A state property agency keeps offices, libraries and guest houses open long hours and can't find enough night cleaners. It will buy, by framework tender, a commercial floor cleaning robot that sweeps, vacuums and dust-mops hard floors and short carpet, dry, while people walk about.

Caretakers, not technicians, look after it. They must empty it, clear hair from it and change its cloth without tools, and wheel it away by hand when it is dead. Wear parts must be replaceable with ordinary tools for years. It must reach the skirting on one side, notice people, furniture and stairs, and stop at one button. It is a middle-priced machine.

The agency's docks are already installed. Two sprung contacts, 321 and 363 mm above the floor on the centre line, give 28.8 V and up to 40 A. A docked machine may be 30 mm off sideways and 3 mm in height.

| Need | Target |
|---|---|
| Yearly volume | 2,000 |
| Narrowest gap to pass | 520 mm |
| Corridor to turn round in | 1.0 m |
| Height, parked under counters | 660 mm at most |
| Mass, lifted by two people | 55 kg at most |
| Swept width | 390 mm at least |
| Dust held | 8 L at least; full container lifted with 50 N |
| Suction | 20 kPa |
| Battery, cleaning time | 25.6 V, 4 h |
| Travel speed | 1.0 m/s at least |
| Stop before a stair edge | from 0.6 m/s |
| Ramp; sill | 1 in 12; 15 mm |
| Moving by hand | grip 800 mm up or higher; 200 N push or pull |
| Safety | IEC 63327 |

**Design reasoning**

**What the building asks of the chassis**

I allow 46 kg for the machine and 3 kg for dust. A 1 in 12 ramp then takes 49 × 9.81 × 0.083 = 40 N, plus about 15 N of rolling drag. The hard cases are a 15 mm sill, a stair edge, and someone hauling on the handle.

**Three points on the floor**

Two driven wheels stand 83 mm behind the middle, with one twin castor in front. The robot turns about the middle of its axle. The farthest bristle is 440 mm from there, so it needs 0.88 m.

- *Axle in the middle, castors at both ends.* This turns in about 0.74 m, but the driven wheels can hang free over a sill. It also takes the room of the roller and the air duct.
- *A steered wheel.* It can't turn on the spot as simply.

The 7 kg battery stands upright behind the front shell. I estimate the centre of mass 82 mm ahead of the axle and 223 mm up, so the castor lifts only at 9.81 × 82/223 = 3.6 m/s². With the battery at the tail the lead would shrink to about 33 mm, and the limit to 1.5 m/s².

**Wheels that keep the dock's height**

Each 165 mm hub motor sits on a swing arm of bent 3 mm steel. Its spring gives 24.7 N/mm × 13 mm = 321 N, or 189 N at the wheel (× 50/85). A wheel carries at most about 176 N at rest, 30 N of it its own weight, which the spring doesn't bear, so the arm stays on its lower stop and dust doesn't lower the charging contacts. A bump can lift the wheel 15.5 mm. There the spring loads the wheel with 321 N, 48 mm outside the arm, which puts about 9 MPa on the inner pivot bush.

**Sweeping wider than a roller can**

The bearings and belt drive add 59 mm to the roller's bristle length. A 390 mm roller would need a 449 mm deck, wider than the body, and still miss the skirting. So a 284 mm roller, set 30 mm to the left, works with one side brush at the right front corner. Together they sweep 434 mm. The brush reaches 52 mm past the bumper, and the robot is 472 mm wide over it.

**Tools that float and lift**

Roller deck and mop each hang on two equal links, so they stay level. A worm motor, crank and slotted link raise them 25 mm, and the worm holds them without power. The crank's stroke is 32 mm. At work its pin floats in the slot, the deck slides on its own skis, and the bristles press in by 2 mm. A rigid link would load the motor at every sill.

| Drive | Needs | Has |
|---|---|---|
| Wheel, ramp | 55 N × 0.0825 m / 2 = 2.3 N m | 5 N m rated |
| Wheel, 15 mm sill | 480 N × 183/216 / 2 = 203 N on the sill's edge; × 47 mm = 9.5 N m | 10 N m peak |
| Mop lift | (22 N spring + 7 N weight) × 19 mm = 0.55 N m | 3.5 N m |
| Roller | bristle drag, to be measured on short carpet too | 0.45 N m, 15 N at the tips |
| Side brush | bristle drag, to be measured | 0.25 N m, 2.4 N at the tips |

The roller's belt pull is 0.45 N m / 14.3 mm = 31 N, which two 6800 bearings carry in a turned holder.

**Air, and 1.3 kN on the lid**

Dirt goes up a riser into a bag in a lift-out bin. The fan sits under the bin, behind the filter. If the inlet blocks, 20 kPa on 270 × 236 mm presses the lid down with 1.27 kN. The lid therefore has ribs and a frame, which rests on steps in the bin's fluted walls. Their bending and creep are still to be worked out. Riser and fan guard stand up into sockets in the bin's floor and seal with lips, so no hose has to be unplugged. Exhaust air leaves through a foam sleeve 64 × 160 mm: 22 L/s / 0.032 m² = 0.7 m/s, too slow to stir up dust.

**Steel inside, mouldings outside**

A moulded chassis would need one very large tool and would creep under the wheels. I use a 3 mm steel base, four posts, side plates and a 2 mm top frame. At 2,000 a year, moulds pay for the shells, but stamping dies don't pay for the sheet.

| Pieces | Material | Process and what it asks |
|---|---|---|
| Shells, flanks, lid, mop | ABS | injection moulded; draft, even walls, slotted lugs |
| Rear shell | ABS V0 | injection moulded; it carries live bars |
| Frame, housings, most brackets | galvanised steel DX51D | laser, bent; clinch nuts |
| Forks, arms, hanger, links' yokes | mild steel S235 | laser, bent, powder coated; forks, arms and yokes reamed |
| Deck; soleplate | PA6-GF30; PA6 | injection moulded |
| Comb; end plate | acetal | laser; injection moulded |
| Bin | PP | injection moulded |
| Roller core | PVC | sawn, drilled |
| Side brush hub | TPU | moulded round its bristles |
| Bumper, cuff, bin seals | EPDM | compression moulded |
| Pins, rods, pillars | stainless 303 | turned |
| Handle legs, crank | aluminium 6061-T6 | sawn or turned; milled |
| Charging bars | brass C360 | milled, nickel plated |

Motors, castor, battery, lidar, cameras, sonars, floor sensors, wheel driver, filter and bag are bought.

**A handle that disappears**

Two 20 × 1.5 mm tubes slide out by 338 mm and lock. With 200 N on the grip, each tube sees 100 N × 363 mm at its lock hole, or 100 MPa. The outer sleeves see 76 MPa at the top frame. A lever under the tail opens the wheel brakes.

**Stairs, people and the stop button**

The front floor sensors see 109 mm ahead of the castor. At rated torque the wheels brake with 121 N. From 0.6 m/s that takes 73 mm and leaves 60 ms to react. From 1.0 m/s, the controller's limit, it takes 202 mm, 93 mm more than they see, and only the downward camera would be left to find the stairs. So two more of these sensors are glued under the roof of the lidar's slot, above its beam. They see 289 mm ahead of the castor, which leaves 87 ms. The holes for their leads are drilled, since they lie across the mould's pull. Lidar, three cameras and four sonars look out for people and furniture; they must see them in time, which is to be tested. An air-filled bumper works a pressure switch, but yields only about 6 mm, far less than the braking distance. The stop button opens the contactor that feeds every drive, while the computer stays on.

**Leads that move**

Hub motor leads leave through the axles and loop to the base; the roller motor's lead loops above the deck. The brake cables take no bend tighter than 32 mm radius. Battery cores are 10 mm² and lead to a 50 A main fuse, and charge leads are 6 mm².

**Building and opening it**

Wheels, lifts and deck go on the base first. Then come the shelf with fan and boards, the side plates, the top frame and the handle legs, and after them the rear and side shells, bin and top. The battery slides in from the front, followed by its strap with the lidar and the front shell. Mop, roller and side brush go on last. The roller comes out to the left behind a magnetic door and two thumb screws. Wheels, belt and soleplate come off with hex keys, screwdriver and spanner; years of spares have yet to be agreed with the makers.

**Check against the brief**

| Target | Verdict |
|---|---|
| 2,000 a year | processes chosen for it; not costed, so a middle price isn't shown; pieces and moulds must be priced before release |
| 520 mm gap | met: 472 mm over the brush |
| 1.0 m corridor | met: 0.88 m |
| 660 mm high | met: 592 mm |
| 55 kg | not shown: 46 kg is an allowance; the pieces must be added up, with the rollers of 1 |
| 390 mm swept | met: 434 mm |
| 8 L dust | about 9 L free in the bin; bag filling to be tested |
| 50 N lift | to be tested; 3 kg of dust leaves 21 N for bin, bag and filter, which are to be weighed; the wire handle must be drawn hard |
| 20 kPa | fan's rating; to be tested in the machine |
| 25.6 V, 4 h | missed at full suction: 768 Wh / 450 W = 1.7 h. Four hours leave 192 W in all, about 90 W for the fan; to be tested (see 3) |
| 1.0 m/s | met: the motors reach 1.2 m/s, and the controller holds them to 1.0 m/s; the stop before a stair edge from there is to be tested too |
| Stair edge from 0.6 m/s | to be tested; needs good grip: 121 N on the 231 N that braking leaves on the wheels, or 0.52; if dust prevents that, the tread must change |
| 1 in 12 ramp | met: 2.3 of 5 N m, and a grip of 55 N / 334 N = 0.16 |
| 15 mm sill | with the tools raised, rigid parts clear 21 mm; the climb is to be tested, since it takes nearly all the wheels' torque and grip; 9.5 of 10 N m on an estimated mass is too close, so stronger hub motors must be found |
| Grip height | met: 881 mm to its underside, 800 mm asked |
| 200 N | missed against a stuck wheel: the robot tilts well below 200 N (see 1); tubes (100 MPa) and sleeves (76 MPa) stay under 6061-T6's yield of 240 MPa, but the tubes' 3 mm foot-pin holes are to be worked out; grip screws and glued collars to be tested |
| Dock | bars at 321 and 363 mm, 82 mm long; 30 mm aside and 3 mm off in height, a contact's centre is still 2.5 mm inside the flat face; the contacts' width is to be checked against that, and heating to be tested |
| Care without tools | met for bin, roller and cloth; missed for hair behind the side brush, which comes off with a key (see 2) |
| IEC 63327 | to be tested |

Trade-offs I accept:
- On the left the roller stops 38 mm short of the bumper's side.
- The grips on the mop's towers are fixed and release nothing.

To be done next; the model that follows has none of it yet. All three points, and the stronger hub motors for the sill, hold up its release:
1. Pulled back against a stuck wheel with more than about 42 N at full handle height, the robot tilts on its axle; pushed, it tips over its castor at 451 N × 0.181 m / 0.89 m = 92 N. Rollers that swing out at both ends must catch it 0.45 m from the centre of mass, which is only estimated: 451 N × 0.45 m / 0.89 m = 228 N, to be tested. The body reaches only 0.28 m from there, so fixed rollers won't do; the hinges, the latches and the room to fold them away have to be worked out.
2. The side brush must come off by hand. A high thumb screw won't do: its head, 9.5 mm high, would hang 14 mm above the floor and strike a 15 mm sill. A low one, with a head 3.5 mm high and 16 mm across, can lie on the hub's underside; it would hang 21 − 3.5 = 17.5 mm above the floor and clear the sill. Whether fingers can free it, and whether it stays tight and holds the brush on carpet, is to be tested. If it fails, the brush must snap on to its hexagon and pull off; the snap's lip and the pull that frees it would then have to be worked out, and its hold on carpet tested.
3. Full suction for 4 h needs 70 Ah, and about 9.4 kg more would pass 55 kg. The buyer is to be asked whether the fan may clean at about 90 W and give 20 kPa only for short spells.

design.py (build123d, millimetres) builds the pieces and their assembly, and ends with product, the parts list, where each made piece names the folder of its shop programs. Its other words: bodies: what moves as one, the first standing still; joins: how the copies of a body hold; joints: a tree, each at 0 in the pose drawn; stops: copies that meet at the end of a range; loops: pins that close a linkage; couples: gears, screws, belts and cables; followers: pushed along until they touch; rolls: how it runs on the floor; springs: their two ends; cables: drawn only; order: each copy with the way it comes from, and how far; show: about six seconds of the product at work; along: threaded on before the wire is fixed; in_place: wound, tied or threaded where it sits; yearly: how many are made in a year; spec: the ratings, loads, sizes and flows of such a product; drives: what moves each axis. Part 1 of 5:

FILE: design.py
"""Commercial floor cleaning robot: sweeps, vacuums and dust-mops. It drives toward -y; +x is its left."""

import functools
from math import asin, atan2, cos, degrees, hypot, radians, sin, sqrt, tan

from build123d import *


# ---- Skin: the plan at the white shells' lower edge, and how it leans in
SHELL_Z = 96
HALF_WIDTH, FRONT_Y, REAR_Y = 204, -268, 284
FRONT_BOW, REAR_BOW = 800, 1500  # radii of the front and rear faces
FRONT_CORNER, REAR_CORNER = 112, 85
SEAM_Y, TAIL_Y = -108, 192  # seams at both ends of the side panels
FRONT_TAPER, REAR_TAPER, LEAN = 1.5, 0.7, 1.6
WALL, THIN_WALL, SEAM = 3, 2.5, 0.4
DRAFT, SHUT_OFF = 1, 3  # on the mouldings, and where a mould's halves shut on each other
COVE, THIN_COVE = WALL / 2, 1.1  # radii in the mouldings' inside corners
BRIM_Z, BRIM_TOP, BRIM_BREAK_Y = 490, 551, 160  # the white shells' upper edge: at the front, at the rear, and where it levels out

# ---- Front shell
SLOT_Z, SLOT_HEIGHT, SLOT_DRAFT = 192, 47, 1.2
SLOT_NOSE_Y, SLOT_END_Y, SLOT_ROUND = -192, -121, 6
LIDAR_Y, LIDAR_Z, LIDAR_D, LIDAR_HEAD, LIDAR_HEIGHT = -218, 174.5, 60, 26.5, 80
WINDOW_W, WINDOW_H = 86, 24
EYE_Y, EYE_Z, EYE_FLARE_W, EYE_FLARE_H = -249, 450, 68, 45  # forward camera; flare of its recess in degrees
SCOOP_TOP, SCOOP_END, SCOOP_Y, SCOOP_TILT = 416, 316, -232, 41  # downward camera: its recess, deepest line and tilt
SCOOP_HALF, SCOOP_ROUND, SCOOP_FLARE, SCOOP_EYE_Z = 52, 8, 24, 403
SONAR_X, SONAR_Z, SONAR_Y, SONAR_BOSS, SONAR_D, SONAR_L = 109, 130, -266, 30, 22, 18
LIGHT_H, LIGHT_RISE, LIGHT_WALL, LIGHT_POSTS, LIGHT_DEEP = 18, 5, 2, 26, 8
FRONT_LIGHT, REAR_LIGHT = (133, 59, 84), (143, 50, 82)  # height, angle round the corner from the end face, length

# ---- Black band, flanks and skirts
BAND_TOP, BAND_H, BAND_SLOPE = 494, 31, 15
LEG_FRONT_Y, LEG_REAR_Y, LEG_SLOPE, LEG_ROUND = 6, 93, 10.8, 30
FLANK_INSET, FLANK_Z, FLANK_END_Y, FLANK_ROUND = 1.2, 25, 164, 58
SIDE_SONAR_Y, SIDE_SONAR_Z, SIDE_SONAR_X = 90, 353, 198
DOOR_EDGE, DOOR_LAP, DOOR_MAGNET_X, DOOR_MAGNET_Y, DOOR_MAGNET_ZS = ((-22, 88), (8, 80)), (-27, 12, 28, 84), 199, -10, (42, 68)  # the roller's door in the left flank
DOOR_DIMPLES, DOOR_SLOT, DIMPLE_DEEP = ((-88, 60, 30), (-10, 65, 16)), (-58, 45, 20, 5), 1  # y, z and size
SKIRT_INSET, SKIRT_Z = 3.5, 35
BUMPER_PROUD, BUMPER_Z, BUMPER_H, BUMPER_END_Y = 6, 35, 35, -125
PORT_D = 4  # for the bumper's air hose

# ---- Rear shell
REAR_EYE_Z = 417
CONTACT_Z, CONTACT_PITCH, CONTACT_W, CONTACT_H, CONTACT_HOLES = 342, 42, 82, 14, 50
PLATE_W, PLATE_H, PLATE_ROUND, BEZEL_W = 124, 50, 9, 6
PRY_X, PRY_SLOT, PRY_DEEP = 71, (16, 4), 1.2  # upright slots beside the contact plate
TERMINAL_T, WASHER_T, SPACER_D = 1, 0.8, 7  # one screw of a bar clamps its terminal through a brass spacer, the other the shell
BEACON_PITCH, BEACON_D = 90, 12
POCKET_Z, POCKET_W, POCKET_H, POCKET_Y = 253, 164, 52, 246
NOTCH_Z, NOTCH_W, NOTCH_SLOPE = 527, 72, 25

# ---- Top
TOP_Z, TOP_EDGE = 575, 5.5
TOP_HALF, TOP_FRONT_Y, TOP_REAR_Y, TOP_FRONT_CORNER, TOP_REAR_CORNER = 184, -226, 226, 100, 62
BAND_Z, BAND_INSET = 484, 3.6  # foot of the glossy band, inside the white shells
LID_FRONT_Y, LID_REAR_Y = -82, 170
TRAY_Z = 527
FINGER_Y, FINGER_L, FINGER_H, FINGER_DEEP = 132, 56, 6, 8
CONTROL_Y, KNOB_X, STOP_X, BUTTON_X = 197, -41, 41, 109
KNOB_D, KNOB_H = 38, 16
KNOB_BORES = ((18, 5.5), (6.1, 13.5))  # diameter and depth, for the switch's nut and shaft
LID_GAP, PANEL_WELLS, WELL_DEEP = 1.6, (-150, 0, 150), 6
CAP_PEGS = ((-95, -195), (95, -195), (-110, -100), (110, -100))
GRIP_HALF, GRIP_FRONT_Y, GRIP_REAR_Y, GRIP_Z, GRIP_H = 142, 228, 260, 543, 21
PULL_W, PULL_Y, PULL_Z, PULL_SCOOP = 52, 251, 539, (76, 7)  # finger pull under the grip, and the scoop behind it
MOP_Y, MOP_L, MOP_W, MOP_ROUND, CLOTH_T = 228, 400, 96, 40, 5
CARRIER_HALF, CARRIER_DEPTH, WING_L, WING_W, WING_H = 98, 42, 94, 86, 19
MOP_STRAP, FABRIC_T, MOP_GRIP, MOP_GRIP_Z = (3, 60), 1.5, (44, 11, 9), 35  # cloth straps over the wings; length, height and reach of the grips on the towers
CARRIER_H, MOP_SPRING_Y, MOP_SPRING = 33, 242, (19.4, 1.2, 8, 88)  # the spring's diameter, wire, coils and free length: 11 N on the floor

# ---- Side brush and castor
BRUSH_X, BRUSH_Y, BRUSH_Z, BRUSH_R, BRUSH_ARM_R, BRUSH_ARMS, BRUSH_HUB = -158, -208, 21, 104, 48, 3, 34
BRUSH_TURN, COUPLER_FLATS, COUPLER_Z, COUPLER_L, COUPLER_BORE, COUPLER_SCREW_Z = 188, 12, 27, 25, 15, 18  # a hex coupler drives the hub
CASTOR_Y, CASTOR_TRAIL, CASTOR_D, CASTOR_W, CASTOR_TRACK, CASTOR_FOOT_Z = -193, 18, 75, 22, 60, 21
CASTOR_STEM, CASTOR_FLANGE = (12, 25), 56

# ---- Frame
PLATE_INSET, LUG_INSET, LUG_T, LUG_W = 11, 20, 2.6, 20
BASE_Z, BASE_T, SHEET = 99, 3, 2
BASE_TOP = BASE_Z + BASE_T
FRAME_Z, SHELF_Z = 425, 366
FRAME_TOP, SHELF_TOP = FRAME_Z + SHEET, SHELF_Z + SHEET
POST_X, POST_YS, POST_W, POST_D, POST_TAB, POST_HOLE_X = 152, (-104, 202), 44, 23, 22, 139
POST_ROWS, TONGUE_W = (280, 353), 8  # holes in the posts' flanges; tongues that locate the posts in base and top frame
SIDE_Y, SIDE_PLATE_ROWS, SIDE_WINDOW, SIDE_FLANGE, ROOF_HOLES = sum(POST_YS) / 2, (206, 400), (230, 238, 336), (178, 110), (170, 35)
WELL_X, WELL_HALF, WELL_Z, WELL_OUT, WELL_FOOT_X, WELL_HOLE_Y, AXLE_NOTCH = 139, 90, 190, 192, 104, 150, (-22, 20, 114)  # wheel housings
PILLARS, PILLAR_D = ((135, -160), (150, 232)), 12
TIE_Y, TIE_X, TIE_ROWS = 248.5, 42, (392, 446, 476, 508)
CLEAR = {3: 3.4, 4: 4.5, 5: 5.5, 6: 6.6}  # clearance holes
CLINCH = {3: (4.2, 6.3, 1.5), 4: (5.4, 7.9, 2), 5: (6.4, 8.7, 2), 6: (8.7, 11, 4)}  # self-clinching nuts: hole, body, height
BASE_PORT, FRAME_PORT = 16, 25  # holes for grommets
BOSS_D, PILOT, TAPPING_CLEAR = 7, 2.8, 4  # for 3.5 mm tapping screws
INSERT_D, INSERT_L, THUMB_HEAD = 4, 8, (12, 7.5)  # M3 brass insert, and the knurled screw for it

# ---- Drive wheels and suspension
WHEEL_D, WHEEL_W, TRACK, AXLE_Y = 165, 45, 330, 88  # 6.5 inch hub motor
AXLE_Z, AXLE_D, AXLE_FLATS, AXLE_END = WHEEL_D / 2, 14, 12, 86
ARM_X, ARM_L, ARM_W, ARM_T, ARM_DROP, ARM_SWING = 117, 85, 34, 3, 40, 10.5
PIVOT_Y, PIVOT_D, STOP_PIN, FORK_W, FORK_L, END_PLAY = AXLE_Y - ARM_L, 10, (28, -12), 43.2, 63, 0.6  # the play takes up the scatter of bent widths
SPRING_Y, SPRING_D, SPRING_WIRE, SPRING_COILS, SPRING_FREE, SEAT_D, SEAT_T, SEAT_BOSS = 50, 24, 3.5, 7, 59.5, 22, 2, 9
SPRING_Z = AXLE_Z - ARM_DROP + ARM_T + SEAT_T
SPRING_L = BASE_Z - ARM_T - SEAT_T - SPRING_Z
GUARD_X, GUARD_SPAN, GUARD_HOLES = 195.5, 100, ((57, 77), (29, 35))

# ---- Roller deck and the two lifts
ROLLER_X, ROLLER_Y, ROLLER_L, ROLLER_D, CORE_D, CORE_WALL, CORE_L = 30, -68, 300, 60, 40, 10, 287
TUFT_ROWS, TUFT_PITCH, TUFT_TWIST, TUFT_PHASE, TUFT_D, TUFT_FLARE, TUFT_DEEP, STRAND_D = 4, 12, 60, 60, 5, 8, 6.5, 1.5
LIFT, LIFT_STROKE, HEADROOM, BITE = 25, 32, 6, 2  # raised height; the stroke goes on below the floor; rise until the ears meet the base; the bristles' bite
YOKE_L, YOKE_T, YOKE_H, ROD_D = 80, 3, 16, 6
ROLLER_Z, RUNNER_Z = ROLLER_D / 2 + LIFT, BITE - ROLLER_D / 2
TUNNEL_R, DECK_HALF, SOLE_Z, EAVE_Z, SOLE_HOLES, TOWER_H = 33, 156.5, -22, -5, ((-120, -55, 55, 120), 42.5), 12
RAMP_YS, SKI_YS, RUNNER_W, SOLE_REAR_Y, MOUTH_YS, LIP_Y = (-56, -37), (-72, -27, 36), 4, 51.5, (-26, 24), 28  # the ramp rises at 45 degrees, the skis at 25
END_BOSS, END_T = 28.5, 3
DRIVE_BOSSES = ((-41, 0), (41, -17), (-END_BOSS, END_BOSS))  # where the motor's bracket is screwed on
HOLDER_D, HOLDER_X, HOLDER_L, HOLDER_RING, DOG_FLATS, JOURNAL_D = 24, -147, 14, 33.6, 12, 10
BELT_L, BELT_W, BELT_PITCH, BELT_TEETH, BELT_X, BELT_TAKE_UP = 201, 9, 3, (30, 12), -173.8, 2.4  # HTD 3M
MOTOR_OFFSET, MOTOR_PLATE_T, MOTOR_SIDE, MOTOR_L, MOTOR_HOLES = 20, 2.5, 42, 60, 31  # NEMA 17 face
HANGER_YS, HANGER_ZS, CHEEK_X, CHEEK_T = (68, 116), (36, 68), 59.2, 3
BUSH_FLANGE, YOKE_PLAY = 1, 1.4  # the play takes up the scatter of both bent widths
YOKE_HALF = CHEEK_X - BUSH_FLANGE - YOKE_PLAY / 2
YOKE_ANGLE = degrees(asin(LIFT_STROKE / 2 / YOKE_L))
YOKE_RUN = YOKE_L * cos(radians(YOKE_ANGLE))
TOOL_ROD_YS, TOOL_ROD_ZS = (HANGER_YS[0] - YOKE_RUN, HANGER_YS[1] + YOKE_RUN), tuple(z + LIFT_STROKE / 2 for z in HANGER_ZS)
CRANK_R, CRANK_T, CRANK_Z, CRANK_SETBACK, LIFT_FACE_X, LIFT_PLATE_T, CRANK_GAP = 19, 10, 146, 14, -24, 2.5, 5.2
CRANK_HUB, CRANK_END, CRANK_TAIL, SENSOR_GAP, SENSOR_L, HOME_ANGLE = 10, 7, (18, 5), 1, 23, 50
CRANK_ANGLE = degrees(asin(LIFT_STROKE / 2 / CRANK_R))
LINK_T, LINK_W, LINK_FLOAT = 3, 14, LIFT_STROKE + HEADROOM + 2

# ---- Air path
DUCT_Y, DUCT_D, DUCT_WALL, THROAT_D, THROAT_TOP, THROAT_Y = -40, 50, 2, 40, 94, 28.2
STUB_H, SEAL_H, SOCKET_D, SOCKET_H, GRILLE_PITCH = 22, 18, 57, 19, 6.5  # riser and fan guard stand up into sockets in the bin's floor
BIN_HALF, BIN_FRONT_Y, BIN_REAR_Y, BIN_Z, BIN_TOP, BIN_ROUND, BIN_WALL = 135, -75, 161, 373.8, 569, 24, 2.5
BIN_Y, ELBOW_Z, BIN_GATE = (BIN_FRONT_Y + BIN_REAR_Y) / 2, 500, (10, 26)
BAIL_D, BAIL_Z, BAIL_HALF, BAIL_RISE, BAIL_END, BAIL_RADII, BAIL_SWING = 4, 546, 114, 96, 126, (5, 20), 187
BAIL_CLIP_X, BAIL_CLIP_D, BAIL_CLIP_H, BAIL_CLIP_T = 122.7, 9, 0.8, 0.3  # push-on washers on the bail's ends, in the flutes
KEY_X, KEY_DEEP, KEY_W = -20, 28, 14  # one deep flute takes a tongue of the top frame, so that the bin goes in one way only
FLUTES = ((-58, 0, 58), (-75, KEY_X, 80), (-81, -27, 27, 81))  # along the bin's sides, front and back
FLOOR_RIBS, FLOOR_RIB_H = ((-88, -20, 66), (-6, 46, 121)), 16
LID_RIBS, LID_RIB_Z, LID_FRAME = ((-84, -28, 28, 84), (-54, 0, 54)), 554.5, 10
FAN_X, FAN_Y, FAN_D, FAN_H, FAN_BOX_R, EXHAUST_Y, EXHAUST_D = -55, 92, 104, 80, 64, 208, 40
VENT_D, VENT_PITCH, VENT_ROWS, SILENCER_D, SILENCER_L = 10, 14, 10, 64, 160  # 22 litres a second leave the foam at 0.7 m/s
RING_D, RING_BORE, RING_T, RING_SET = 74, 48.8, 8, 5.6  # foam, squeezed by about 30%
FAN_BOX_H, FAN_BOX_FLANGE = FAN_H + 2 * RING_SET + THIN_WALL, 5
FILTER_X, FILTER_Y, FILTER_L, FILTER_W, FILTER_H, PLENUM_H = -38, 78, 124, 104, 22, 26

# ---- Handle and lid hinge
TUBE_X, TUBE_Y, TUBE_D, SLEEVE_D, TUBE_WALL = 115, 241, 20, 25, 1.5
SLEEVE_TOP, PLUG_H, FOOT_H, COLLAR_D, COLLAR_GRIP, GRIP_SCREW_Z = 495, 15, 40, 36, 25, 555.5
GUIDE_D, GUIDE_L, GUIDE_FLANGE, COLLAR_TOP = 23, 15, (30, 1.5), TRAY_Z - THIN_WALL  # flanged bush 20 x 23 x 16.5
LOCK_D, LOCK_SEAT, LOCK_L, LOCK_PIN_D, LOCK_PIN_L, LOCK_TRAVEL = 8, 8.1, 15, 5, 12, (-1.5, 3.5)  # the plungers go in with retaining compound
LOCK_SUNK = 1.5  # their mouths lie so far under the tubes' faces, so that the pins can go in further than the bushes press them
TUBE_Z, TUBE_TOP = BASE_TOP + PLUG_H + FOOT_H, GRIP_Z + GRIP_H - THIN_WALL
STROKE = SLEEVE_TOP - TUBE_Z
LOCK_Z = COLLAR_TOP + GUIDE_FLANGE[1] + LOCK_PIN_D / 2 + 0.3 - STROKE  # pulled right out, the pins spring out over the bushes' flanges
HINGE_X, HINGE_Y, HINGE_Z, NECK_R, NECK_W, NECK_T, LID_SWING = 149, -114, 558, 44, 12, 3, 100
NECK_SCREWS, NECK_SCREW_X, NECK_FOOT_Z, NECK_SLOT_Y = (58, 78), 162, 561, -85
MAGNET, MAGNET_X, MAGNET_Y, CAP_MAGNET, GASKET_T, GASKET_EDGES = (12, 3), 156, 150, (85, -150), 5, (1.5, -7.5)  # soft foam, 10 kPa at 30%

# ---- Battery, boards and sensors
BATTERY_Y, BATTERY, BATTERY_SOCKETS = -120.5, (210, 75, 255), (58, 140)  # it stands behind the front shell, and so loads the castor
TRAY_T, TRAY_LIP, TRAY_PLAY, PAD, PAD_PITCH, STRAP_PAD, STRAP_PAD_SET = 1.5, 16, 0.5, (60, 60, 4), 136, (70, 30, 6), 4.2
BATTERY_Z = BASE_TOP + TRAY_T + PAD[2]
BOARD_X, BOARD_Y, BOARD_Z, BOARD, BOARD_HOLES, BOARD_T, STANDOFF_L = 64, 80, 300, (170, 110), (160, 100), 1.6, 8
PLUG_PITCH, PLUG_GAP = {"VH": 3.96, "XH": 2.5, "PH": 2, "ZH": 1.5}, 4.5  # JST series; sockets that take the same plug have the same pins
PLUG_KINDS = {"supply": ("VH", 6), "computer": ("VH", 5), "stop": ("VH", 4), "brush": ("VH", 3), "contactor": ("VH", 2),
              "display": ("XH", 6), "lift": ("XH", 5), "motor": ("XH", 4), "home": ("XH", 3), "light": ("XH", 2),
              "mode": ("PH", 5), "sonar": ("PH", 4), "cliff": ("PH", 3), "button": ("PH", 2), "dock": ("ZH", 5), "bus": ("ZH", 4), "bin": ("ZH", 3), "bumper": ("ZH", 2)}
PLUG_ROWS = {  # the main board's sockets, from its rear (1) or front (-1) edge inward; a name ends in its kind
    (1, 47): ("stop", "mode", "left button", "right button", "dock"), (1, 37): ("left side sonar", "right side sonar", "left rear light", "right rear light", "bin"),
    (1, -37): ("left rear cliff", "right rear cliff", "mop home", "wheel bus", "fan motor"), (1, -47): ("mop lift", "contactor", "supply"),
    (-1, 47): ("computer", "display", "roller motor", "battery bus"), (-1, 37): ("left sonar", "right sonar", "bumper", "left far cliff", "right far cliff"),
    (-1, -37): ("left cliff", "right cliff", "left side cliff", "right side cliff", "deck home"), (-1, -47): ("deck lift", "side brush", "left light", "right light")}
LIGHT_BOARD, DISPLAY, DISPLAY_Z = (40, 14), (128, 32), 516
CAMERA, CAMERA_HOLES, CAMERA_SETBACK, CAMERA_FOOT_Y = (90, 25, 22), 44, 3.5, -180
UNITS = {  # bought boxes with two ears: length, width, height, pitch of the ears' holes, screw
    "computer": (160, 76, 36, 172, 4), "driver": (138, 86, 30, 150, 4), "fuses": (70, 50, 32, 82, 4),
    "contactor": (50, 40, 45, 62, 4), "pressure": (30, 30, 22, 40, 3), "compass": (36, 24, 12, 48, 4), "release": (26, 22, 14, 35, 3),
    "cliff": (22, 18, 14, 31, 3), "side cliff": (22, 14, 10, 31, 3), "bin": (22, 14, 10, 31, 3)}
EAR_T, SPOUT_D, SPOUT_L, RELEASE_L, RELEASE_SWING = 2, 6, 5, 34, 60
# The cliff sensors look 45 degrees ahead, under the skirt to 109 before the castor and from the lidar's slot to 289, and 45 degrees astern, to 260 behind the axle; two more look down on the wheels' tracks.
CLIFF_FRONT, CLIFF_FAR, CLIFF_REAR, CLIFF_SIDES = (74, -190), (74, -245), (112, 258), ((168, -172), (-182, -96))


# ======== Outlines and features that several pieces share

LOW = (Align.CENTER, Align.CENTER, Align.MIN)
HIGH = (Align.CENTER, Align.CENTER, Align.MAX)
SIDES = (1, -1)
UP, DOWN, LEFT, RIGHT, AFT, FORE = (0, 0, 1), (0, 0, -1), (1, 0, 0), (-1, 0, 0), (0, 1, 0), (0, -1, 0)
FAR = 700


def slope(angle):
    return tan(radians(angle))


def facing(at, way):
    """A plane at a point, looking one way; its x lies along the product's x, or along y on the sides."""
    return Plane(at, x_dir=(0, way[0], 0) if abs(way[0]) > 0.9 else (1, 0, 0), z_dir=way)


def seat(at, way):
    return facing(at, way).location


def polygon(*corners):
    """A face through corners (u, v), or (u, v, radius) where they are rounded."""
    face = Face(Wire.make_polygon([c[:2] for c in corners]))
    for c in (c for c in corners if len(c) > 2 and c[2] > 0):
        face = face.fillet_2d(c[2], [min(face.vertices(), key=lambda v: hypot(v.X - c[0], v.Y - c[1]))])
    return face if face.normal_at().Z > 0 else -face


def oblong(u0, u1, v0, v1, r=0):
    return polygon((u0, v0, r), (u1, v0, r), (u1, v1, r), (u0, v1, r))


def stadium(length, width):
    a, r = (length - width) / 2, width / 2
    return Face(Wire([Edge.make_line((-a, -r), (a, -r)), Edge.make_three_point_arc((a, -r), (a + r, 0), (a, r)),
                      Edge.make_line((a, r), (-a, r)), Edge.make_three_point_arc((-a, r), (-a - r, 0), (-a, -r))]))


def disc(d):
    return Face(Wire.make_circle(d / 2))


def strip(t, *line):
    """The section of bent sheet round its centre line; every inside radius is one thickness."""
    ways = [(Vector(b) - Vector(a)).normalized() for a, b in zip(line, line[1:])]
    sides = []
    for side in SIDES:
        corners = []
        for point, a, b in zip(line, [ways[0], *ways], [*ways, ways[-1]]):
            out = Vector(-(a + b).Y, (a + b).X) * (side * t / 2 / (1 + a.dot(b)))
            turn = a.cross(b).Z * side
            corners.append((point[0] + out.X, point[1] + out.Y, 0 if abs(turn) < 1e-9 else t if turn > 0 else 2 * t))
        sides += corners[::side]
    return polygon(*sides)


def across(face, x0=-FAR, x1=FAR):
    """An outline in (y, z), drawn out along x."""
    return Solid.extrude(Plane.YZ.offset(x0) * face, (x1 - x0, 0, 0))


def lengthwise(face, y0=-FAR, y1=FAR):
    """An outline in (x, z), drawn out along y."""
    return Solid.extrude(Plane.XZ.offset(-y0) * face, (0, y1 - y0, 0))


def upright(face, z0=-FAR, z1=FAR):
    """An outline in (x, y), drawn out along z."""
    return Solid.extrude(Plane.XY.offset(z0) * face, (0, 0, z1 - z0))


def ruled(*sections):
    return Solid.make_loft([s.outer_wire() for s in sections], ruled=True)


def drafted(plane, outline, length, angle=DRAFT):
    """outline(grow) drawn out from a plane; its sides lean in by the angle."""
    return ruled(plane * outline(0), plane.offset(length) * outline(-abs(length) * slope(angle)))


def notched(body, r, *tools):
    """The body less the tools, with the rims of the cuts rounded."""
    rest = body.cut(*tools).solid()
    return rest.fillet(r, new_edges(body, *tools, combined=rest))


def round_end(body, r, axis=Axis.Z, end=-1):
    """The body with the edges of one end rounded."""
    return body.solid().fillet(r, body.edges().group_by(axis)[end])


def peg(at, way, d, length, angle=DRAFT):
    return Solid.make_cone(d / 2, d / 2 - length * slope(angle), length, facing(at, way)) if angle else Solid.make_cylinder(d / 2, length, facing(at, way))


def holes(places, d, depth=12):
    """Round holes at seats, reaching depth to both sides."""
    with Locations(*places):
        Cylinder(d / 2, 2 * depth, mode=Mode.SUBTRACT)


def turned(*profile):
    """A piece of revolution about z, from its half section (radius, z)."""
    with BuildPart() as piece:
        revolve(Plane.XZ * polygon(*profile), Axis.Z)
    return piece.part


def corner_centre(half, end_y, bow, r, taper):
    """The centre of a corner that joins an end face to the left flank."""
    way, y = (1 if end_y > 0 else -1), end_y
    for _ in range(30):
        x = half - abs(y - SEAM_Y) * slope(taper) - r / cos(radians(taper))
        y = end_y - way * bow + way * sqrt((bow - r) ** 2 - x * x)
    return Vector(x, y)


def plan(z, inset=0, half=HALF_WIDTH, ends=(FRONT_Y, REAR_Y), corners=(FRONT_CORNER, REAR_CORNER)):
    """The body's outline at a height: bowed ends, round corners, and flanks that taper from the seam."""
    edges, flanks = [], []
    for way, end_y, bow, r, taper in zip((-1, 1), ends, (FRONT_BOW, REAR_BOW), corners, (FRONT_TAPER, REAR_TAPER)):
        centre = corner_centre(half, end_y, bow, r, taper)
        to_end, to_flank = (centre - Vector(0, end_y - way * bow)).normalized(), Vector(cos(radians(taper)), way * sin(radians(taper)))
        arc = [centre + n.normalized() * (r - inset) for n in (to_end, to_end + to_flank, to_flank)]
        edges += [Edge.make_three_point_arc(*[(s * p.X, p.Y) for p in arc]) for s in SIDES]
        edges.append(Edge.make_three_point_arc((-arc[0].X, arc[0].Y), (0, end_y - way * inset), arc[0]))
        flanks.append((arc[2], -way * slope(taper)))
    (a, rise), (b, fall) = flanks
    y = (b.X - a.X + rise * a.Y - fall * b.Y) / (rise - fall)
    edges += [Edge.make_line((s * p.X, p.Y), (s * (a.X + rise * (y - a.Y)), y)) for p in (a, b) for s in SIDES]
    start = edges[2]
    face = Face(Wire([start, edges[0], edges[6], edges[8], edges[3], edges[5], edges[4], edges[9], edges[7], edges[1]]))
    return Pos(0, 0, z) * (face if face.normal_at().Z > 0 else -face)


def lean_in(z):
    return (z - SHELL_Z) * slope(LEAN)


@functools.cache
def skin(inset=0):
    """The solid body, less an even layer."""
    faces = ruled(*[plan(z, inset + lean_in(z)) for z in (-40, 640)]).faces()
    return Solid(Shell([Face(Wire.make_polygon([edge @ 0 for edge in f.outer_wire().order_edges()])) if f.geom_type == GeomType.BSPLINE else f for f in faces])).fix()


def flank_x(y, z):
    return HALF_WIDTH - (y - SEAM_Y) * slope(REAR_TAPER) - lean_in(z)


def brim(drop=0):
    """What lies under the white shells' upper edge."""
    rise = (BRIM_TOP - BRIM_Z) / (BRIM_BREAK_Y - FRONT_Y)
    return across(polygon((FRONT_Y - 100, -50), (FAR, -50), (FAR, BRIM_TOP - drop), (BRIM_BREAK_Y, BRIM_TOP - drop, 200), (FRONT_Y - 100, BRIM_Z - 100 * rise - drop)))


def band_edge(top, foot_y, foot_end, shift):
    """One edge of the black band in side view: along the back, down the leg and round its foot; shift moves it up and forward."""
    foot_y, top, foot_z = foot_y - shift, top + shift, SHELL_Z - SEAM + abs(shift)
    knee_y = (foot_y + (top - REAR_Y * slope(BAND_SLOPE) - SHELL_Z) * slope(LEG_SLOPE)) / (1 - slope(BAND_SLOPE) * slope(LEG_SLOPE))
    return [(REAR_Y + 100, top + 100 * slope(BAND_SLOPE)), (knee_y, top - (REAR_Y - knee_y) * slope(BAND_SLOPE), LEG_ROUND), (foot_y, foot_z, LEG_ROUND), (foot_end, foot_z)]


def above_band(shift=SEAM):
    return across(polygon(*band_edge(BAND_TOP, LEG_FRONT_Y, -FAR, shift), (-FAR, FAR), (REAR_Y + 100, FAR)))


def behind_band(shift=-SEAM):
    return across(polygon(*band_edge(BAND_TOP - BAND_H, LEG_REAR_Y, REAR_Y + 100, shift)))


def between(y0, y1, x0=-FAR):
    return upright(oblong(x0, FAR, y0, y1))


# ======== Where things sit


def both(x, y, z, way=UP):
    """A seat on the left and its twin on the right."""
    return [seat((s * x, y, z), (s * way[0], way[1], way[2])) for s in SIDES]


def on(places, seats):
    return [p * s for p in places for s in seats]


def raised(seats, height):
    return on(seats, [Pos(0, 0, height)])


def nuts(screws, grip):
    """Seats of the nuts behind screws that pass through so much metal."""
    return on(screws, [Pos(0, 0, -grip) * Rot(180, 0, 0)])


def end_y(x, z, way):
    """Where the front (-1) or rear (1) face lies."""
    end, bow = (REAR_Y, REAR_BOW) if way > 0 else (FRONT_Y, FRONT_BOW)
    return end - way * (bow - sqrt((bow - lean_in(z)) ** 2 - x * x))


def end_lugs(x, z, way, head):
    return both(x, end_y(x, z, way) - way * LUG_INSET, z, head)


def side_lugs(y, z):
    return both(flank_x(y, z) - LUG_INSET, y, z)


def light_plane(side, way):
    z, angle, _ = REAR_LIGHT if way > 0 else FRONT_LIGHT
    end, bow, r, taper = (REAR_Y, REAR_BOW, REAR_CORNER, REAR_TAPER) if way > 0 else (FRONT_Y, FRONT_BOW, FRONT_CORNER, FRONT_TAPER)
    centre, out = corner_centre(HALF_WIDTH, end, bow, r, taper), Vector(side * sin(radians(angle)), way * cos(radians(angle)))
    return Plane(Vector(side * centre.X, centre.Y, z) + out * (r - lean_in(z)), x_dir=Vector(UP).cross(out), z_dir=out)


def ear_seats(unit):
    return both(UNITS[unit][3] / 2, 0, EAR_T)


def plug_room(name):
    series, pins = PLUG_KINDS[name.split()[-1]]
    return pins * PLUG_PITCH[series] + PLUG_GAP


def belt_centres():
    big, small = (n * BELT_PITCH / 6.2832 for n in BELT_TEETH)
    span = 70
    for _ in range(20):
        a = asin((big - small) / span)
        span = (BELT_L - 3.1416 * (big + small) - 2 * a * (big - small)) / (2 * cos(a))
    return span


# Shells: lugs lie on the base and the top frame
FRONT_LUGS = end_lugs(75, BASE_Z, -1, DOWN) + both(80, -212, FRAME_TOP)  # a driver reaches the upper two through holes under the front cap
REAR_LUGS = end_lugs(75, BASE_Z, 1, DOWN) + end_lugs(80, FRAME_TOP, 1, UP)
PANEL_PEGS, PANEL_LUGS = side_lugs(-60, BASE_TOP), side_lugs(-66, FRAME_TOP) + side_lugs(40, FRAME_TOP)
FLANK_LUGS = side_lugs(112, FRAME_TOP)
LUG_GRIP = LUG_T + 0.1
SKIRT_SCREWS = both(45, -243, SHELL_Z, DOWN) + both(120, -238, SHELL_Z, DOWN) + both(185, -152, SHELL_Z, DOWN)
FLANK_SCREWS = [seat((s * (GUARD_X + 4), AXLE_Y + k * y, z), (s, 0, 0)) for s in SIDES for (y, z), k in zip((GUARD_HOLES[0], *[GUARD_HOLES[1]] * 2), (1, 1, -1))]
DOOR_MAGNETS = [seat((DOOR_MAGNET_X, DOOR_MAGNET_Y, z), RIGHT) for z in DOOR_MAGNET_ZS]
FLANK_MAGNETS = raised(DOOR_MAGNETS, MAGNET[1])
SCOOP_Z = SCOOP_TOP - (SCOOP_Y - FRONT_Y - lean_in(SCOOP_TOP)) / slope(SCOOP_TILT)
EYE = facing((0, EYE_Y, EYE_Z), FORE)
DOWN_EYE = facing((0, SCOOP_Y - (SCOOP_EYE_Z - SCOOP_Z) * slope(SCOOP_TILT), SCOOP_EYE_Z), (0, -cos(radians(SCOOP_TILT)), -sin(radians(SCOOP_TILT))))
REAR_EYE = facing((0, TIE_Y + CAMERA[2] + CAMERA_SETBACK + 0.6, REAR_EYE_Z), AFT)
WINDOWS = [EYE.location, DOWN_EYE.location * Rot(0, 0, 180), REAR_EYE.location * Rot(0, 0, 180)]
CAMERAS = [*raised(WINDOWS[:2], -CAMERA_SETBACK - CAMERA[2]), WINDOWS[2] * Pos(0, 0, -CAMERA_SETBACK - CAMERA[2] - 0.6)]
CAMERA_SCREWS = on(CAMERAS, both(CAMERA_HOLES / 2, 0, -SHEET, DOWN))
CAMERA_FOOT_SCREWS = both(25, CAMERA_FOOT_Y, FRAME_TOP + SHEET)
CAMERA_BACK_Y = EYE_Y + CAMERA_SETBACK + CAMERA[2]
DISPLAY_POSTS = [s for z in (-12, 12) for s in both(DISPLAY[0] / 2 - 4, CAMERA_BACK_Y + SHEET, DISPLAY_Z + z, FORE)]
FRONT_SONARS, SIDE_SONARS = both(SONAR_X, SONAR_Y + 1, SONAR_Z, FORE), both(SIDE_SONAR_X - 1, SIDE_SONAR_Y, SIDE_SONAR_Z, LEFT)
LIGHTS = [light_plane(s, way).location for way in (-1, 1) for s in SIDES]
LIGHT_SCREWS = on(LIGHTS, both(LIGHT_POSTS / 2, 0, -LIGHT_DEEP - BOARD_T, DOWN))
CONTACT_FLOOR = facing((0, 274, CONTACT_Z), AFT)
CONTACTS = on([CONTACT_FLOOR.location], [Pos(0, s * CONTACT_PITCH / 2) for s in (-1, 1)])
CONTACT_SCREWS = on(CONTACTS, [seat((s * CONTACT_HOLES / 2, 0, -WALL - t), DOWN) for s, t in zip(SIDES, (TERMINAL_T, WASHER_T))])
BEACONS = [seat((0, end_y(0, z, 1), z), AFT) for s in SIDES for z in [CONTACT_Z + s * BEACON_PITCH / 2]]
TIE_SCREWS = [s for z in TIE_ROWS for s in both(TIE_X, TIE_Y - SHEET, z, FORE)]
BUMPER_PORT = seat((60, end_y(60, BUMPER_Z + BUMPER_H / 2, -1) + SKIRT_INSET, BUMPER_Z + BUMPER_H / 2), FORE)

# Frame
POSTS = [Pos(s * POST_X, y, BASE_TOP) * Rot(0, 0, 90 - 90 * s) for y in POST_YS for s in SIDES]
POST_FEET = [Pos(13, y, SHEET) for y in (-8, 8)]
POST_SCREWS = nuts(on(POSTS, POST_FEET), SHEET + BASE_T)
FRAME_SCREWS = raised(on(POSTS, POST_FEET), FRAME_TOP - BASE_TOP - SHEET)
TONGUE_SLOTS = on(POSTS, [Pos(POST_HOLE_X - POST_X, s * (POST_W / 2 - 1.3)) for s in SIDES])
SHELF_SCREWS = [s for y in (-90, 90) for s in both(POST_X + SHEET, SIDE_Y + y, POST_ROWS[1], LEFT)]
SIDE_PLATE_SCREWS = [s for y in POST_YS for z in SIDE_PLATE_ROWS for s in both(POST_X + SHEET, y, z, LEFT)]
SIDE_PLATES = [Pos(s * POST_X, SIDE_Y, 0) * Rot(0, 0, 90 - 90 * s) for s in SIDES]
ROOF_SCREWS = [Pos(s * ROOF_HOLES[0], SIDE_Y + k * ROOF_HOLES[1], WELL_Z + 2 * SHEET) for s in SIDES for k in SIDES]
WELL_SCREWS = both(ARM_X, WELL_HOLE_Y, BASE_TOP + SHEET)
PILLAR_SEATS = [s for x, y in PILLARS for s in both(x, y, FRAME_TOP)]
PILLAR_L = TRAY_Z - THIN_WALL - FRAME_TOP
GUARDS = [Pos(s * GUARD_X, AXLE_Y, 0) * Rot(0, 0, 90 - 90 * s) for s in SIDES]
GUARD_FEET = [Pos(-14, s * GUARD_SPAN, BASE_TOP + SHEET) for s in SIDES]
GUARD_SCREWS = on(GUARDS, GUARD_FEET)

# Running gear
PIVOTS = [Pos(s * ARM_X, PIVOT_Y, AXLE_Z) for s in SIDES]
WHEELS = both(TRACK / 2, AXLE_Y, AXLE_Z, LEFT)
FORK_HOLES = [Pos(0, y, BASE_TOP + SHEET - AXLE_Z) for y in (8, 30)]
FORK_SCREWS = on(PIVOTS, FORK_HOLES)
PIVOT_PINS = [seat((s * (ARM_X - FORK_W / 2), PIVOT_Y + y, AXLE_Z + z), (-s, 0, 0)) for s in SIDES for y, z in ((0, 0), STOP_PIN)]
PIVOT_BUSHES = on(PIVOTS, both(ARM_W / 2, 0, 0, LEFT))
SPRINGS = both(ARM_X, PIVOT_Y + SPRING_Y, SPRING_Z)
SPRING_SEATS = SPRINGS + nuts(SPRINGS, -SPRING_L)
SEAT_SCREWS = nuts(SPRING_SEATS, SEAT_T + ARM_T)
CASTOR = Pos(0, CASTOR_Y, BASE_Z)
CASTOR_WHEELS = both(CASTOR_TRACK / 2, CASTOR_Y - CASTOR_TRAIL, CASTOR_D / 2, LEFT)

# Deck; its origin is the middle of the roller
DECK = Pos(ROLLER_X, ROLLER_Y, ROLLER_Z)
BELT_SPAN = belt_centres()
MOTOR_Z, BELT_LEAN = sqrt(BELT_SPAN ** 2 - MOTOR_OFFSET ** 2), degrees(asin(MOTOR_OFFSET / BELT_SPAN))
BELT_FRAME = seat((BELT_X, 0, 0), RIGHT) * Rot(0, 0, 90 + BELT_LEAN)  # x runs from the roller to the motor
DRIVE_FACE = BELT_FRAME * Pos(0, 0, BELT_X + DECK_HALF)
ROLLER_MOTOR = DRIVE_FACE * Pos(BELT_SPAN, 0) * Rot(0, 0, -90)
MOTOR_SCREWS = on([ROLLER_MOTOR], [Pos(a * MOTOR_HOLES / 2, b * MOTOR_HOLES / 2, MOTOR_PLATE_T) for a in SIDES for b in SIDES])
DRIVE_SCREWS = [seat((-DECK_HALF - MOTOR_PLATE_T, *at), RIGHT) for at in DRIVE_BOSSES]
HOLDER = DRIVE_FACE * Pos(0, 0, -DECK_HALF - HOLDER_X)
HOLDER_HOLES = [Rot(0, 0, a) * Pos(HOLDER_RING / 2, 0, DECK_HALF + HOLDER_X) for a in (60, 180, 300)]
HOLDER_SCREWS = raised(on([HOLDER], HOLDER_HOLES), MOTOR_PLATE_T)
COVER_R, COVER_HOLES, COVER_POST_L = 22, (26, 48), 25
COVER_POSTS = [DRIVE_FACE * Pos(along, 0) for along in COVER_HOLES]
PULLEY_HUB = 6
PULLEYS = [seat((BELT_X + PULLEY_HUB + 6.35, *at), RIGHT) for at in ((0, 0), (MOTOR_OFFSET, MOTOR_Z))]
BEARING_W, CAP_WEB = 5, 2  # 6800
BEARINGS = [HOLDER, HOLDER * Pos(0, 0, HOLDER_L - BEARING_W), seat((CORE_L / 2 + CAP_WEB, 0, 0), LEFT)]
END_PLATE = seat((DECK_HALF, 0, 0), LEFT)
END_INSERTS = on([END_PLATE], [Pos(s * END_BOSS, END_BOSS) for s in SIDES])
SOLE_SCREWS = [Pos(x, s * SOLE_HOLES[1], z) for s, z in ((1, SOLE_Z + TOWER_H), (-1, EAVE_Z + THIN_WALL)) for x in SOLE_HOLES[0]]
TUFT_REACH = 11.5 * TUFT_PITCH
TUFTS = [Rot(0, 0, TUFT_PHASE + row * 360 / TUFT_ROWS + TUFT_TWIST * abs(z) / TUFT_REACH) * seat((CORE_D / 2, 0, z), LEFT)  # staggered rows in a V, which sweeps dirt toward the throat
         for row in range(TUFT_ROWS) for k in range(24 - row % 2) for z in [(k + row % 2 / 2) * TUFT_PITCH - TUFT_REACH]]

# Lifts; the mop's is the deck's, turned round. Their origin is on the base, under the motor's shaft
LIFTS = [Pos(0, TOOL_ROD_YS[0] - CRANK_SETBACK, BASE_TOP), Pos(0, TOOL_ROD_YS[1] + CRANK_SETBACK, BASE_TOP) * Rot(0, 0, 180)]
LIFT_AXIS = seat((LIFT_FACE_X, 0, CRANK_Z - BASE_TOP), LEFT)
CRANK = LIFT_AXIS * Pos(0, 0, CRANK_GAP) * Rot(0, 0, CRANK_ANGLE)
CRANK_PIN = CRANK * Pos(CRANK_R, 0, CRANK_T)
LINK_RISE, LINK_RUN = CRANK_Z + LIFT_STROKE / 2 - TOOL_ROD_ZS[1], CRANK_SETBACK - CRANK_R * cos(radians(CRANK_ANGLE))
LINK_L = hypot(LINK_RISE, LINK_RUN)
LINK = CRANK_PIN * Pos(0, 0, 1) * Rot(0, 0, degrees(atan2(-LINK_RISE, LINK_RUN)) - CRANK_ANGLE)
WORM_HOLES = [Pos(x, y, 0) for x in (-35, 13) for y in (-15, 15)]
WORM = LIFT_AXIS * Rot(0, 0, -90)
WORM_SCREWS = raised(on([WORM], WORM_HOLES), LIFT_PLATE_T)
LIMIT = LIFT_AXIS * Rot(0, 0, HOME_ANGLE) * Pos(-sum(CRANK_TAIL) - SENSOR_GAP, 0, LIFT_PLATE_T)  # it sees the crank's tail near the top; the motor's encoder counts from there
LIMIT_SCREWS = [LIMIT * Pos(-15, 0, 7.4)]
LIFT_FEET = [seat((LIFT_FACE_X - 16, y, -BASE_T), DOWN) for y in (-34, 10)]
YOKES = [Pos(0, y, z) * Rot(0, 0, turn) * Rot(YOKE_ANGLE, 0, 0) for y, turn in zip(HANGER_YS, (180, 0)) for z in HANGER_ZS]
YOKE_BUSHES = on(YOKES, [s for y in (0, YOKE_L) for s in both(YOKE_HALF, y, 0, LEFT)])
HANGER_RODS = [seat((0, y, z), LEFT) for y in HANGER_YS for z in HANGER_ZS]
TOOL_RODS = [seat((0, y, z), LEFT) for y in TOOL_ROD_YS for z in TOOL_ROD_ZS]
ROD_HALF = CHEEK_X + CHEEK_T + 0.3
ROD_CLIPS = [Pos(0, 0, ROD_HALF), Pos(0, 0, -ROD_HALF - 0.7)]
HANGER_SCREWS = [s for y in HANGER_YS for s in both(40, y, BASE_Z - CHEEK_T, DOWN)]
HANGER_PEGS = both(20, sum(HANGER_YS) / 2, BASE_TOP, DOWN)
MOP = Pos(0, MOP_Y, LIFT)
MOP_SEATS = [seat((0, MOP_SPRING_Y, LIFT + CARRIER_H + SEAT_T), UP), seat((0, MOP_SPRING_Y, BASE_Z - SEAT_T), DOWN)]
MOP_SPRING_L = BASE_Z - LIFT - CARRIER_H - 2 * SEAT_T
MOP_SEAT_SCREWS = nuts(MOP_SEATS[:1], SEAT_T + THIN_WALL) + nuts(MOP_SEATS[1:], SEAT_T + BASE_T)
MOP_SCREWS = [s for y in (-26, 22) for s in both(80 if y < 0 else 30, y, CLOTH_T + 3, DOWN)]

# Side brush
BRUSH = Pos(BRUSH_X, BRUSH_Y, 0)
BRUSH_FACE_Z, BRUSH_OFFSET, BRUSH_RING = 58.5, 7, 31

BRUSH_FACE = Pos(0, 0, BRUSH_FACE_Z)
BRUSH_HEAD = BRUSH * Rot(0, 0, BRUSH_TURN - 180)
COUPLER_SCREW = BRUSH_HEAD * seat((0, 6.5, COUPLER_Z + COUPLER_SCREW_Z), AFT)
HUB_WEB = 2.8
HUB_WASHER = BRUSH * seat((0, 0, COUPLER_Z - HUB_WEB), DOWN)
BRUSH_MOTOR = BRUSH_FACE * Rot(0, 0, -90) * Rot(180, 0, 0)
BRUSH_MOTOR_HOLES = [Pos(0, -BRUSH_OFFSET) * Rot(0, 0, a) * Pos(BRUSH_RING / 2, 0) for a in (30, 150, 270)]
BRUSH_SCREWS = raised(on([BRUSH_MOTOR], BRUSH_MOTOR_HOLES), BASE_T)
BRUSH_FEET = [seat((52, y, BASE_Z - BASE_T), DOWN) for y in (-11, 11)]
BRUSH_TURNS = [Rot(0, 0, 180 + k * 360 / BRUSH_ARMS) for k in range(BRUSH_ARMS)]

# Air path, battery and electrics
DUCT, FAN, FILTER, EXHAUST = Pos(ROLLER_X, DUCT_Y), Pos(FAN_X, FAN_Y), Pos(FILTER_X, FILTER_Y), Pos(FAN_X, EXHAUST_Y)
FAN_BOX_SCREWS = [seat((x, y, -THIN_WALL), DOWN) for x, y in ((-58, -44), (58, -44), (-50, 92), (50, 92))]
FAN_BOX = FAN * Pos(0, 0, SHELF_Z)
BAIL, BAIL_HOLES, BEND_Z = Pos(0, BIN_Y, BAIL_Z), both(BIN_HALF - 15, BIN_Y, BAIL_Z, LEFT), BIN_Z + SOCKET_H + BIN_WALL
BATTERY_SEAT, STRAP_Y = Pos(0, BATTERY_Y, BASE_TOP), BATTERY_Y - BATTERY[1] / 2 - STRAP_PAD_SET
STRAP_TOP = BATTERY_Z + BATTERY[2] + STRAP_PAD_SET
TRAY_SCREWS = both(22, BATTERY_Y, BASE_TOP + TRAY_T)
STRAP_SCREWS = [s for z in POST_ROWS for s in both(POST_HOLE_X, POST_YS[0] - POST_W / 2 - SHEET, z, FORE)]
STRAP_PADS = [*both(55, STRAP_Y, sum(POST_ROWS) / 2, AFT), seat((0, STRAP_Y + 24, STRAP_TOP), DOWN)]
PLATE_SCREWS = [Pos(BOARD_X - 15, BOARD_Y + y, SHELF_TOP) for y in (-70, 70)]
BOARD_SEAT = seat((BOARD_X - SHEET + STANDOFF_L, BOARD_Y, BOARD_Z), LEFT)
BOARD_POSTS = on([BOARD_SEAT], [Pos(a * BOARD_HOLES[0] / 2, b * BOARD_HOLES[1] / 2, -STANDOFF_L) for a in (-1, 0, 1) for b in SIDES])
PLUGS = {name: (*PLUG_KINDS[name.split()[-1]], side * (BOARD[0] / 2 - 11 - sum(map(plug_room, row[:k])) - plug_room(name) / 2), v)
         for (side, v), row in PLUG_ROWS.items() for k, name in enumerate(row)}
LIDAR_SCREWS = [Pos(0, LIDAR_Y, LIDAR_Z + LIDAR_HEIGHT + SHEET) * Rot(0, 0, a) * Pos(20, 0) for a in (90, 210, 330)]
UNIT_SEATS = {"computer": [Pos(0, -128, FRAME_TOP)], "compass": [Pos(-152, -15, FRAME_TOP) * Rot(0, 0, 90)], "driver": [seat((BOARD_X - SHEET, BOARD_Y, BOARD_Z), RIGHT)],
              "fuses": [Pos(132, -178, BASE_TOP) * Rot(0, 0, 90)], "contactor": [Pos(112, -45, BASE_TOP)], "pressure": [Pos(0, -228, BASE_TOP)],
              "cliff": both(*CLIFF_FRONT, BASE_Z, DOWN) + on(both(*CLIFF_REAR, BASE_Z, DOWN), [Rot(0, 0, 180)]),
              "side cliff": [seat((*at, BASE_Z), DOWN) * Rot(0, 0, 90) for at in CLIFF_SIDES], "bin": [seat((-70, -30, SHELF_Z), DOWN)], "release": [seat((152, 232, BASE_Z), DOWN)]}
UNIT_SCREWS = {unit: on(seats, ear_seats(unit)) for unit, seats in UNIT_SEATS.items()}
SLOT_CLIFFS = both(*CLIFF_FAR, SLOT_Z + SLOT_HEIGHT / 2 - (CLIFF_FAR[1] - FRONT_Y) * slope(SLOT_DRAFT), (0, -slope(SLOT_DRAFT), -1))  # flat under the roof of the lidar's slot
SPEAKER = Pos(-122, -118, FRAME_TOP)
BASE_PORTS = [*both(78, 24, BASE_Z), Pos(60, -224, BASE_Z)]  # cable ways
FRAME_PORTS = [Pos(116, -104, FRAME_Z), Pos(-100, -188, FRAME_Z), Pos(100, 195, FRAME_Z)]

# Top, lid and handle
DECK_TOP = TOP_Z - TOP_EDGE  # the glossy band's upper face
PANEL_SCREWS = [seat((x, CONTROL_Y - 7 * (x != 0), DECK_TOP - WELL_DEEP - THIN_WALL), DOWN) for x in PANEL_WELLS]
HINGE_BRACKETS = [Pos(s * (HINGE_X + 1), HINGE_Y, DECK_TOP - THIN_WALL) * Rot(0, 0, 90 - 90 * s) for s in SIDES]
HINGE_FEET = [Pos(15, s * 11, THIN_WALL) for s in SIDES]
HINGE_SCREWS = on(HINGE_BRACKETS, HINGE_FEET)
HINGE_PINS = both(HINGE_X + 1, HINGE_Y, HINGE_Z, RIGHT)
LID_SCREWS = [s for y in NECK_SCREWS for s in both(NECK_SCREW_X, HINGE_Y + y, NECK_FOOT_Z - NECK_T, DOWN)]
LID_MAGNETS, CAP_MAGNETS = both(MAGNET_X, MAGNET_Y, DECK_TOP), both(*CAP_MAGNET, DECK_TOP)
BAND_MAGNETS = raised(LID_MAGNETS + CAP_MAGNETS, -MAGNET[1])
TUBES = both(TUBE_X, TUBE_Y, 0)
LOCKS = both(TUBE_X - TUBE_D / 2 + LOCK_SUNK, TUBE_Y, LOCK_Z, RIGHT)
GRIP_SCREWS = both(TUBE_X, GRIP_REAR_Y - 1, GRIP_SCREW_Z, AFT)
KNOB, STOP, BUTTONS = Pos(KNOB_X, CONTROL_Y, TOP_Z), Pos(STOP_X, CONTROL_Y, TOP_Z), both(BUTTON_X, CONTROL_Y, TOP_Z)
KNOB_SCREW_Z = 10

# Screws that go into the base's and the top frame's nuts: thread, seats, and what lies between head and nut
LUG_SEATS = FRONT_LUGS + REAR_LUGS + PANEL_LUGS + FLANK_LUGS
LOW_UNITS = ("pressure", "cliff", "side cliff", "release")
BASE_NUTS = {
    3: nuts([s for unit in LOW_UNITS for s in UNIT_SCREWS[unit]], EAR_T + BASE_T),
    4: nuts([s for s in LUG_SEATS if s.position.Z < SHELF_Z], BASE_T) + nuts(SKIRT_SCREWS, WALL + BASE_T) + nuts(UNIT_SCREWS["fuses"] + UNIT_SCREWS["contactor"], EAR_T + BASE_T) + nuts(GUARD_SCREWS, SHEET + BASE_T),
    5: nuts(WELL_SCREWS, SHEET + BASE_T) + nuts(HANGER_SCREWS + on([BRUSH], BRUSH_FEET), 2 * BASE_T) + nuts(TRAY_SCREWS, TRAY_T + BASE_T)}
BASE_STUDS = raised(PANEL_PEGS, -BASE_T) + HANGER_PEGS
SHELF_NUTS = {3: nuts(UNIT_SCREWS["bin"], EAR_T + SHEET), 4: nuts(on([FAN_BOX], FAN_BOX_SCREWS), THIN_WALL + SHEET), 5: nuts(SHELF_SCREWS, 2 * SHEET)}
FRAME_NUTS = nuts([s for s in LUG_SEATS if s.position.Z > SHELF_Z], SHEET) + nuts(UNIT_SCREWS["computer"] + UNIT_SCREWS["compass"], EAR_T + SHEET)


# ======== Shells


def lug(at, out, reach=30, slotted=True):
    """A lug that lies on a plate at a screw's seat, and grows toward the wall; one that drops on a peg has a hole in place of the slot."""
    frame, k = Plane(at.position, x_dir=out, z_dir=Plane(at).z_dir).location, slope(0.55)
    bar = ruled(*[Plane.YZ.offset(u) * oblong(-LUG_W / 2 - 2 * k * u, LUG_W / 2 + 2 * k * u, k * (7 - u), LUG_GRIP - 0.04 + k * u) for u in (-7, reach)])
    return frame * (bar - upright(Pos(-10, 0) * stadium(20 + CLEAR[4], CLEAR[4]) if slotted else disc(CLEAR[4]), -5, 5))


def boss(at, way, length, d=BOSS_D, pilot=PILOT):
    """A boss for a tapping screw, from its mouth back toward the wall that carries it."""
    return peg(at, way, d, length, -0.6) - peg(at, way, pilot, length - 2, 0.55)


def tie_bosses(rows, inset):
    return [boss((s * TIE_X, TIE_Y, z), AFT, end_y(TIE_X, z, 1) - inset - 1 - TIE_Y) for z in rows for s in SIDES]


def rib(plane, u0, u1, v0, v1, height):
    return drafted(plane, lambda g: oblong(u0 - g, u1 + g, v0 - g, v1 + g), height, 0.6)


def light_port(way):
    """Ways for the corner lights' posts and light through the shell, along its pull."""
    ports = []
    for side in SIDES:
        plane = light_plane(side, way)
        xs = [(plane.origin + plane.x_dir * u + plane.z_dir * w).X for u in (-17, 17) for w in (0, -WALL - 1)]
        ports.append(drafted(facing(((min(xs) + max(xs)) / 2, plane.origin.Y - way * 40, plane.origin.Z), (0, way, 0)), lambda g: stadium(max(xs) - min(xs) + 2 * way * g, 7.6 + 2 * way * g), 70, 0.6))
    return ports


def lidar_slot(grow):
    half, sweep = SLOT_HEIGHT / 2 + grow, (SLOT_END_Y - SLOT_NOSE_Y) / (HALF_WIDTH - LIDAR_D / 2)
    nose, wide = SLOT_NOSE_Y + grow * hypot(1, sweep), HALF_WIDTH + 20
    side = polygon(*[(y, SLOT_Z + s * (half - (y - FRONT_Y) * slope(SLOT_DRAFT))) for y, s in ((-400, -1), (0, -1), (0, 1), (-400, 1))])
    top = polygon((-wide, -350), (wide, -350), (wide, nose + sweep * (wide - LIDAR_D / 2)), (0, nose - sweep * LIDAR_D / 2, 60 - grow), (-wide, nose + sweep * (wide - LIDAR_D / 2)))
    slot = (across(side) & upright(top)).solid()
    return slot.fillet(SLOT_ROUND + grow, [e for e in slot.edges() if e.center().Y > -300 and abs(e.center().X) < wide - 1 and e.bounding_box().size.Z < 10])


def lidar_bay():
    """The lidar's way through the slot's roof and back wall; it widens to the rear, so that the mould can shut in it."""
    r = LIDAR_D / 2 + 2.5
    return upright(Pos(0, LIDAR_Y + 80) * Rot(0, 0, -90) * belt_outline(r + 80 * slope(SHUT_OFF), r, 80), LIDAR_Z - 1.5, SLOT_Z + SLOT_HEIGHT)


def eye_recess(grow):
    flare = lambda size, d, angle: size + 2 + 2 * (d * slope(angle) + grow / cos(radians(angle)))
    return ruled(*[EYE.offset(d) * Pos(0, 0.25 * d) * stadium(flare(WINDOW_W, d, EYE_FLARE_W), flare(WINDOW_H, d, EYE_FLARE_H)) for d in (-grow, 16)])


def scoop(grow):
    def section(y):
        d = SCOOP_Y - y
        half, top = SCOOP_HALF + d * slope(SCOOP_FLARE) + grow / cos(radians(SCOOP_FLARE)), SCOOP_Z + d / slope(SCOOP_TILT) + grow / sin(radians(SCOOP_TILT))
        r = SCOOP_ROUND + grow + 0.45 * d
        return Plane.XZ.offset(-y) * polygon((-half - 5, 280), (half + 5, 280), (half, top, r), (-half, top, r))

    run = (SCOOP_Y - FRONT_Y - lean_in(SCOOP_END)) / (SCOOP_Z - SCOOP_END)
    floor = polygon(*[(SCOOP_Y + (z - SCOOP_Z) * run + grow * hypot(1, run), z) for z in (290, 460)], (-400, 460), (-400, 290))
    hollow = (ruled(section(SCOOP_Y + 8), section(SCOOP_Y - 45)) & across(floor)).solid()
    back = max(hollow.faces(), key=lambda f: f.normal_at().Y)
    return hollow.fillet(THIN_COVE + grow, [e for e in back.edges() if e.center().Z > 300])


def down_window(proud):
    """The downward camera's opening; behind the face its lower edge follows the mould's pull."""
    w, h = WINDOW_W / 2, WINDOW_H / 2
    return ruled(*[DOWN_EYE.offset(d) * oblong(-w, w, d * slope(SCOOP_TILT + 1) - h - 0.3, h, h - 0.2) for d in (proud, -WALL - 0.5)])


def front_recesses(inset):
    return lidar_slot(inset), eye_recess(inset), scoop(inset)


def front_body(inset):
    return skin(inset).cut(*front_recesses(inset))


def make_front_shell():
    with BuildPart() as shell:
        add(front_body(0))
        for side in SIDES:
            add(peg((side * SONAR_X, SONAR_Y + 12, SONAR_Z), FORE, SONAR_BOSS + 1, 12, 5))
        add(notched(skin(WALL), COVE, *front_recesses(WALL)), mode=Mode.SUBTRACT)
        add(brim() & upright(oblong(-FAR, FAR, -FAR, SEAM_Y - SEAM), SHELL_Z), mode=Mode.INTERSECT)
        add([lug(at, FORE, 50) & skin(1.5) for at in FRONT_LUGS])
        add([lidar_bay(), *light_port(-1)], mode=Mode.SUBTRACT)
        add([peg((s * SONAR_X, SONAR_Y - 1, SONAR_Z), AFT, SONAR_D + 0.35, 16, 0.55) for s in SIDES], mode=Mode.SUBTRACT)
        extrude(EYE * stadium(WINDOW_W, WINDOW_H), WALL + 0.5, both=True, mode=Mode.SUBTRACT)
        add(down_window(0.3), mode=Mode.SUBTRACT)
        holes(SLOT_CLIFFS, SPOUT_D + 0.2)  # drilled, for the leads
    return shell.part


def side_ribs(inset, lines):
    """Ribs behind a left panel, each (y0, y1, z0, z1)."""
    ribs = [rib(Plane.YZ.offset(flank_x(y0, z0) - inset), y0, y1, z0, z1, -22) for y0, y1, z0, z1 in lines]
    return Compound(ribs[0].fuse(*ribs[1:]).solids()) & (skin(inset + 1.5) - skin(inset + WALL + 4.5))
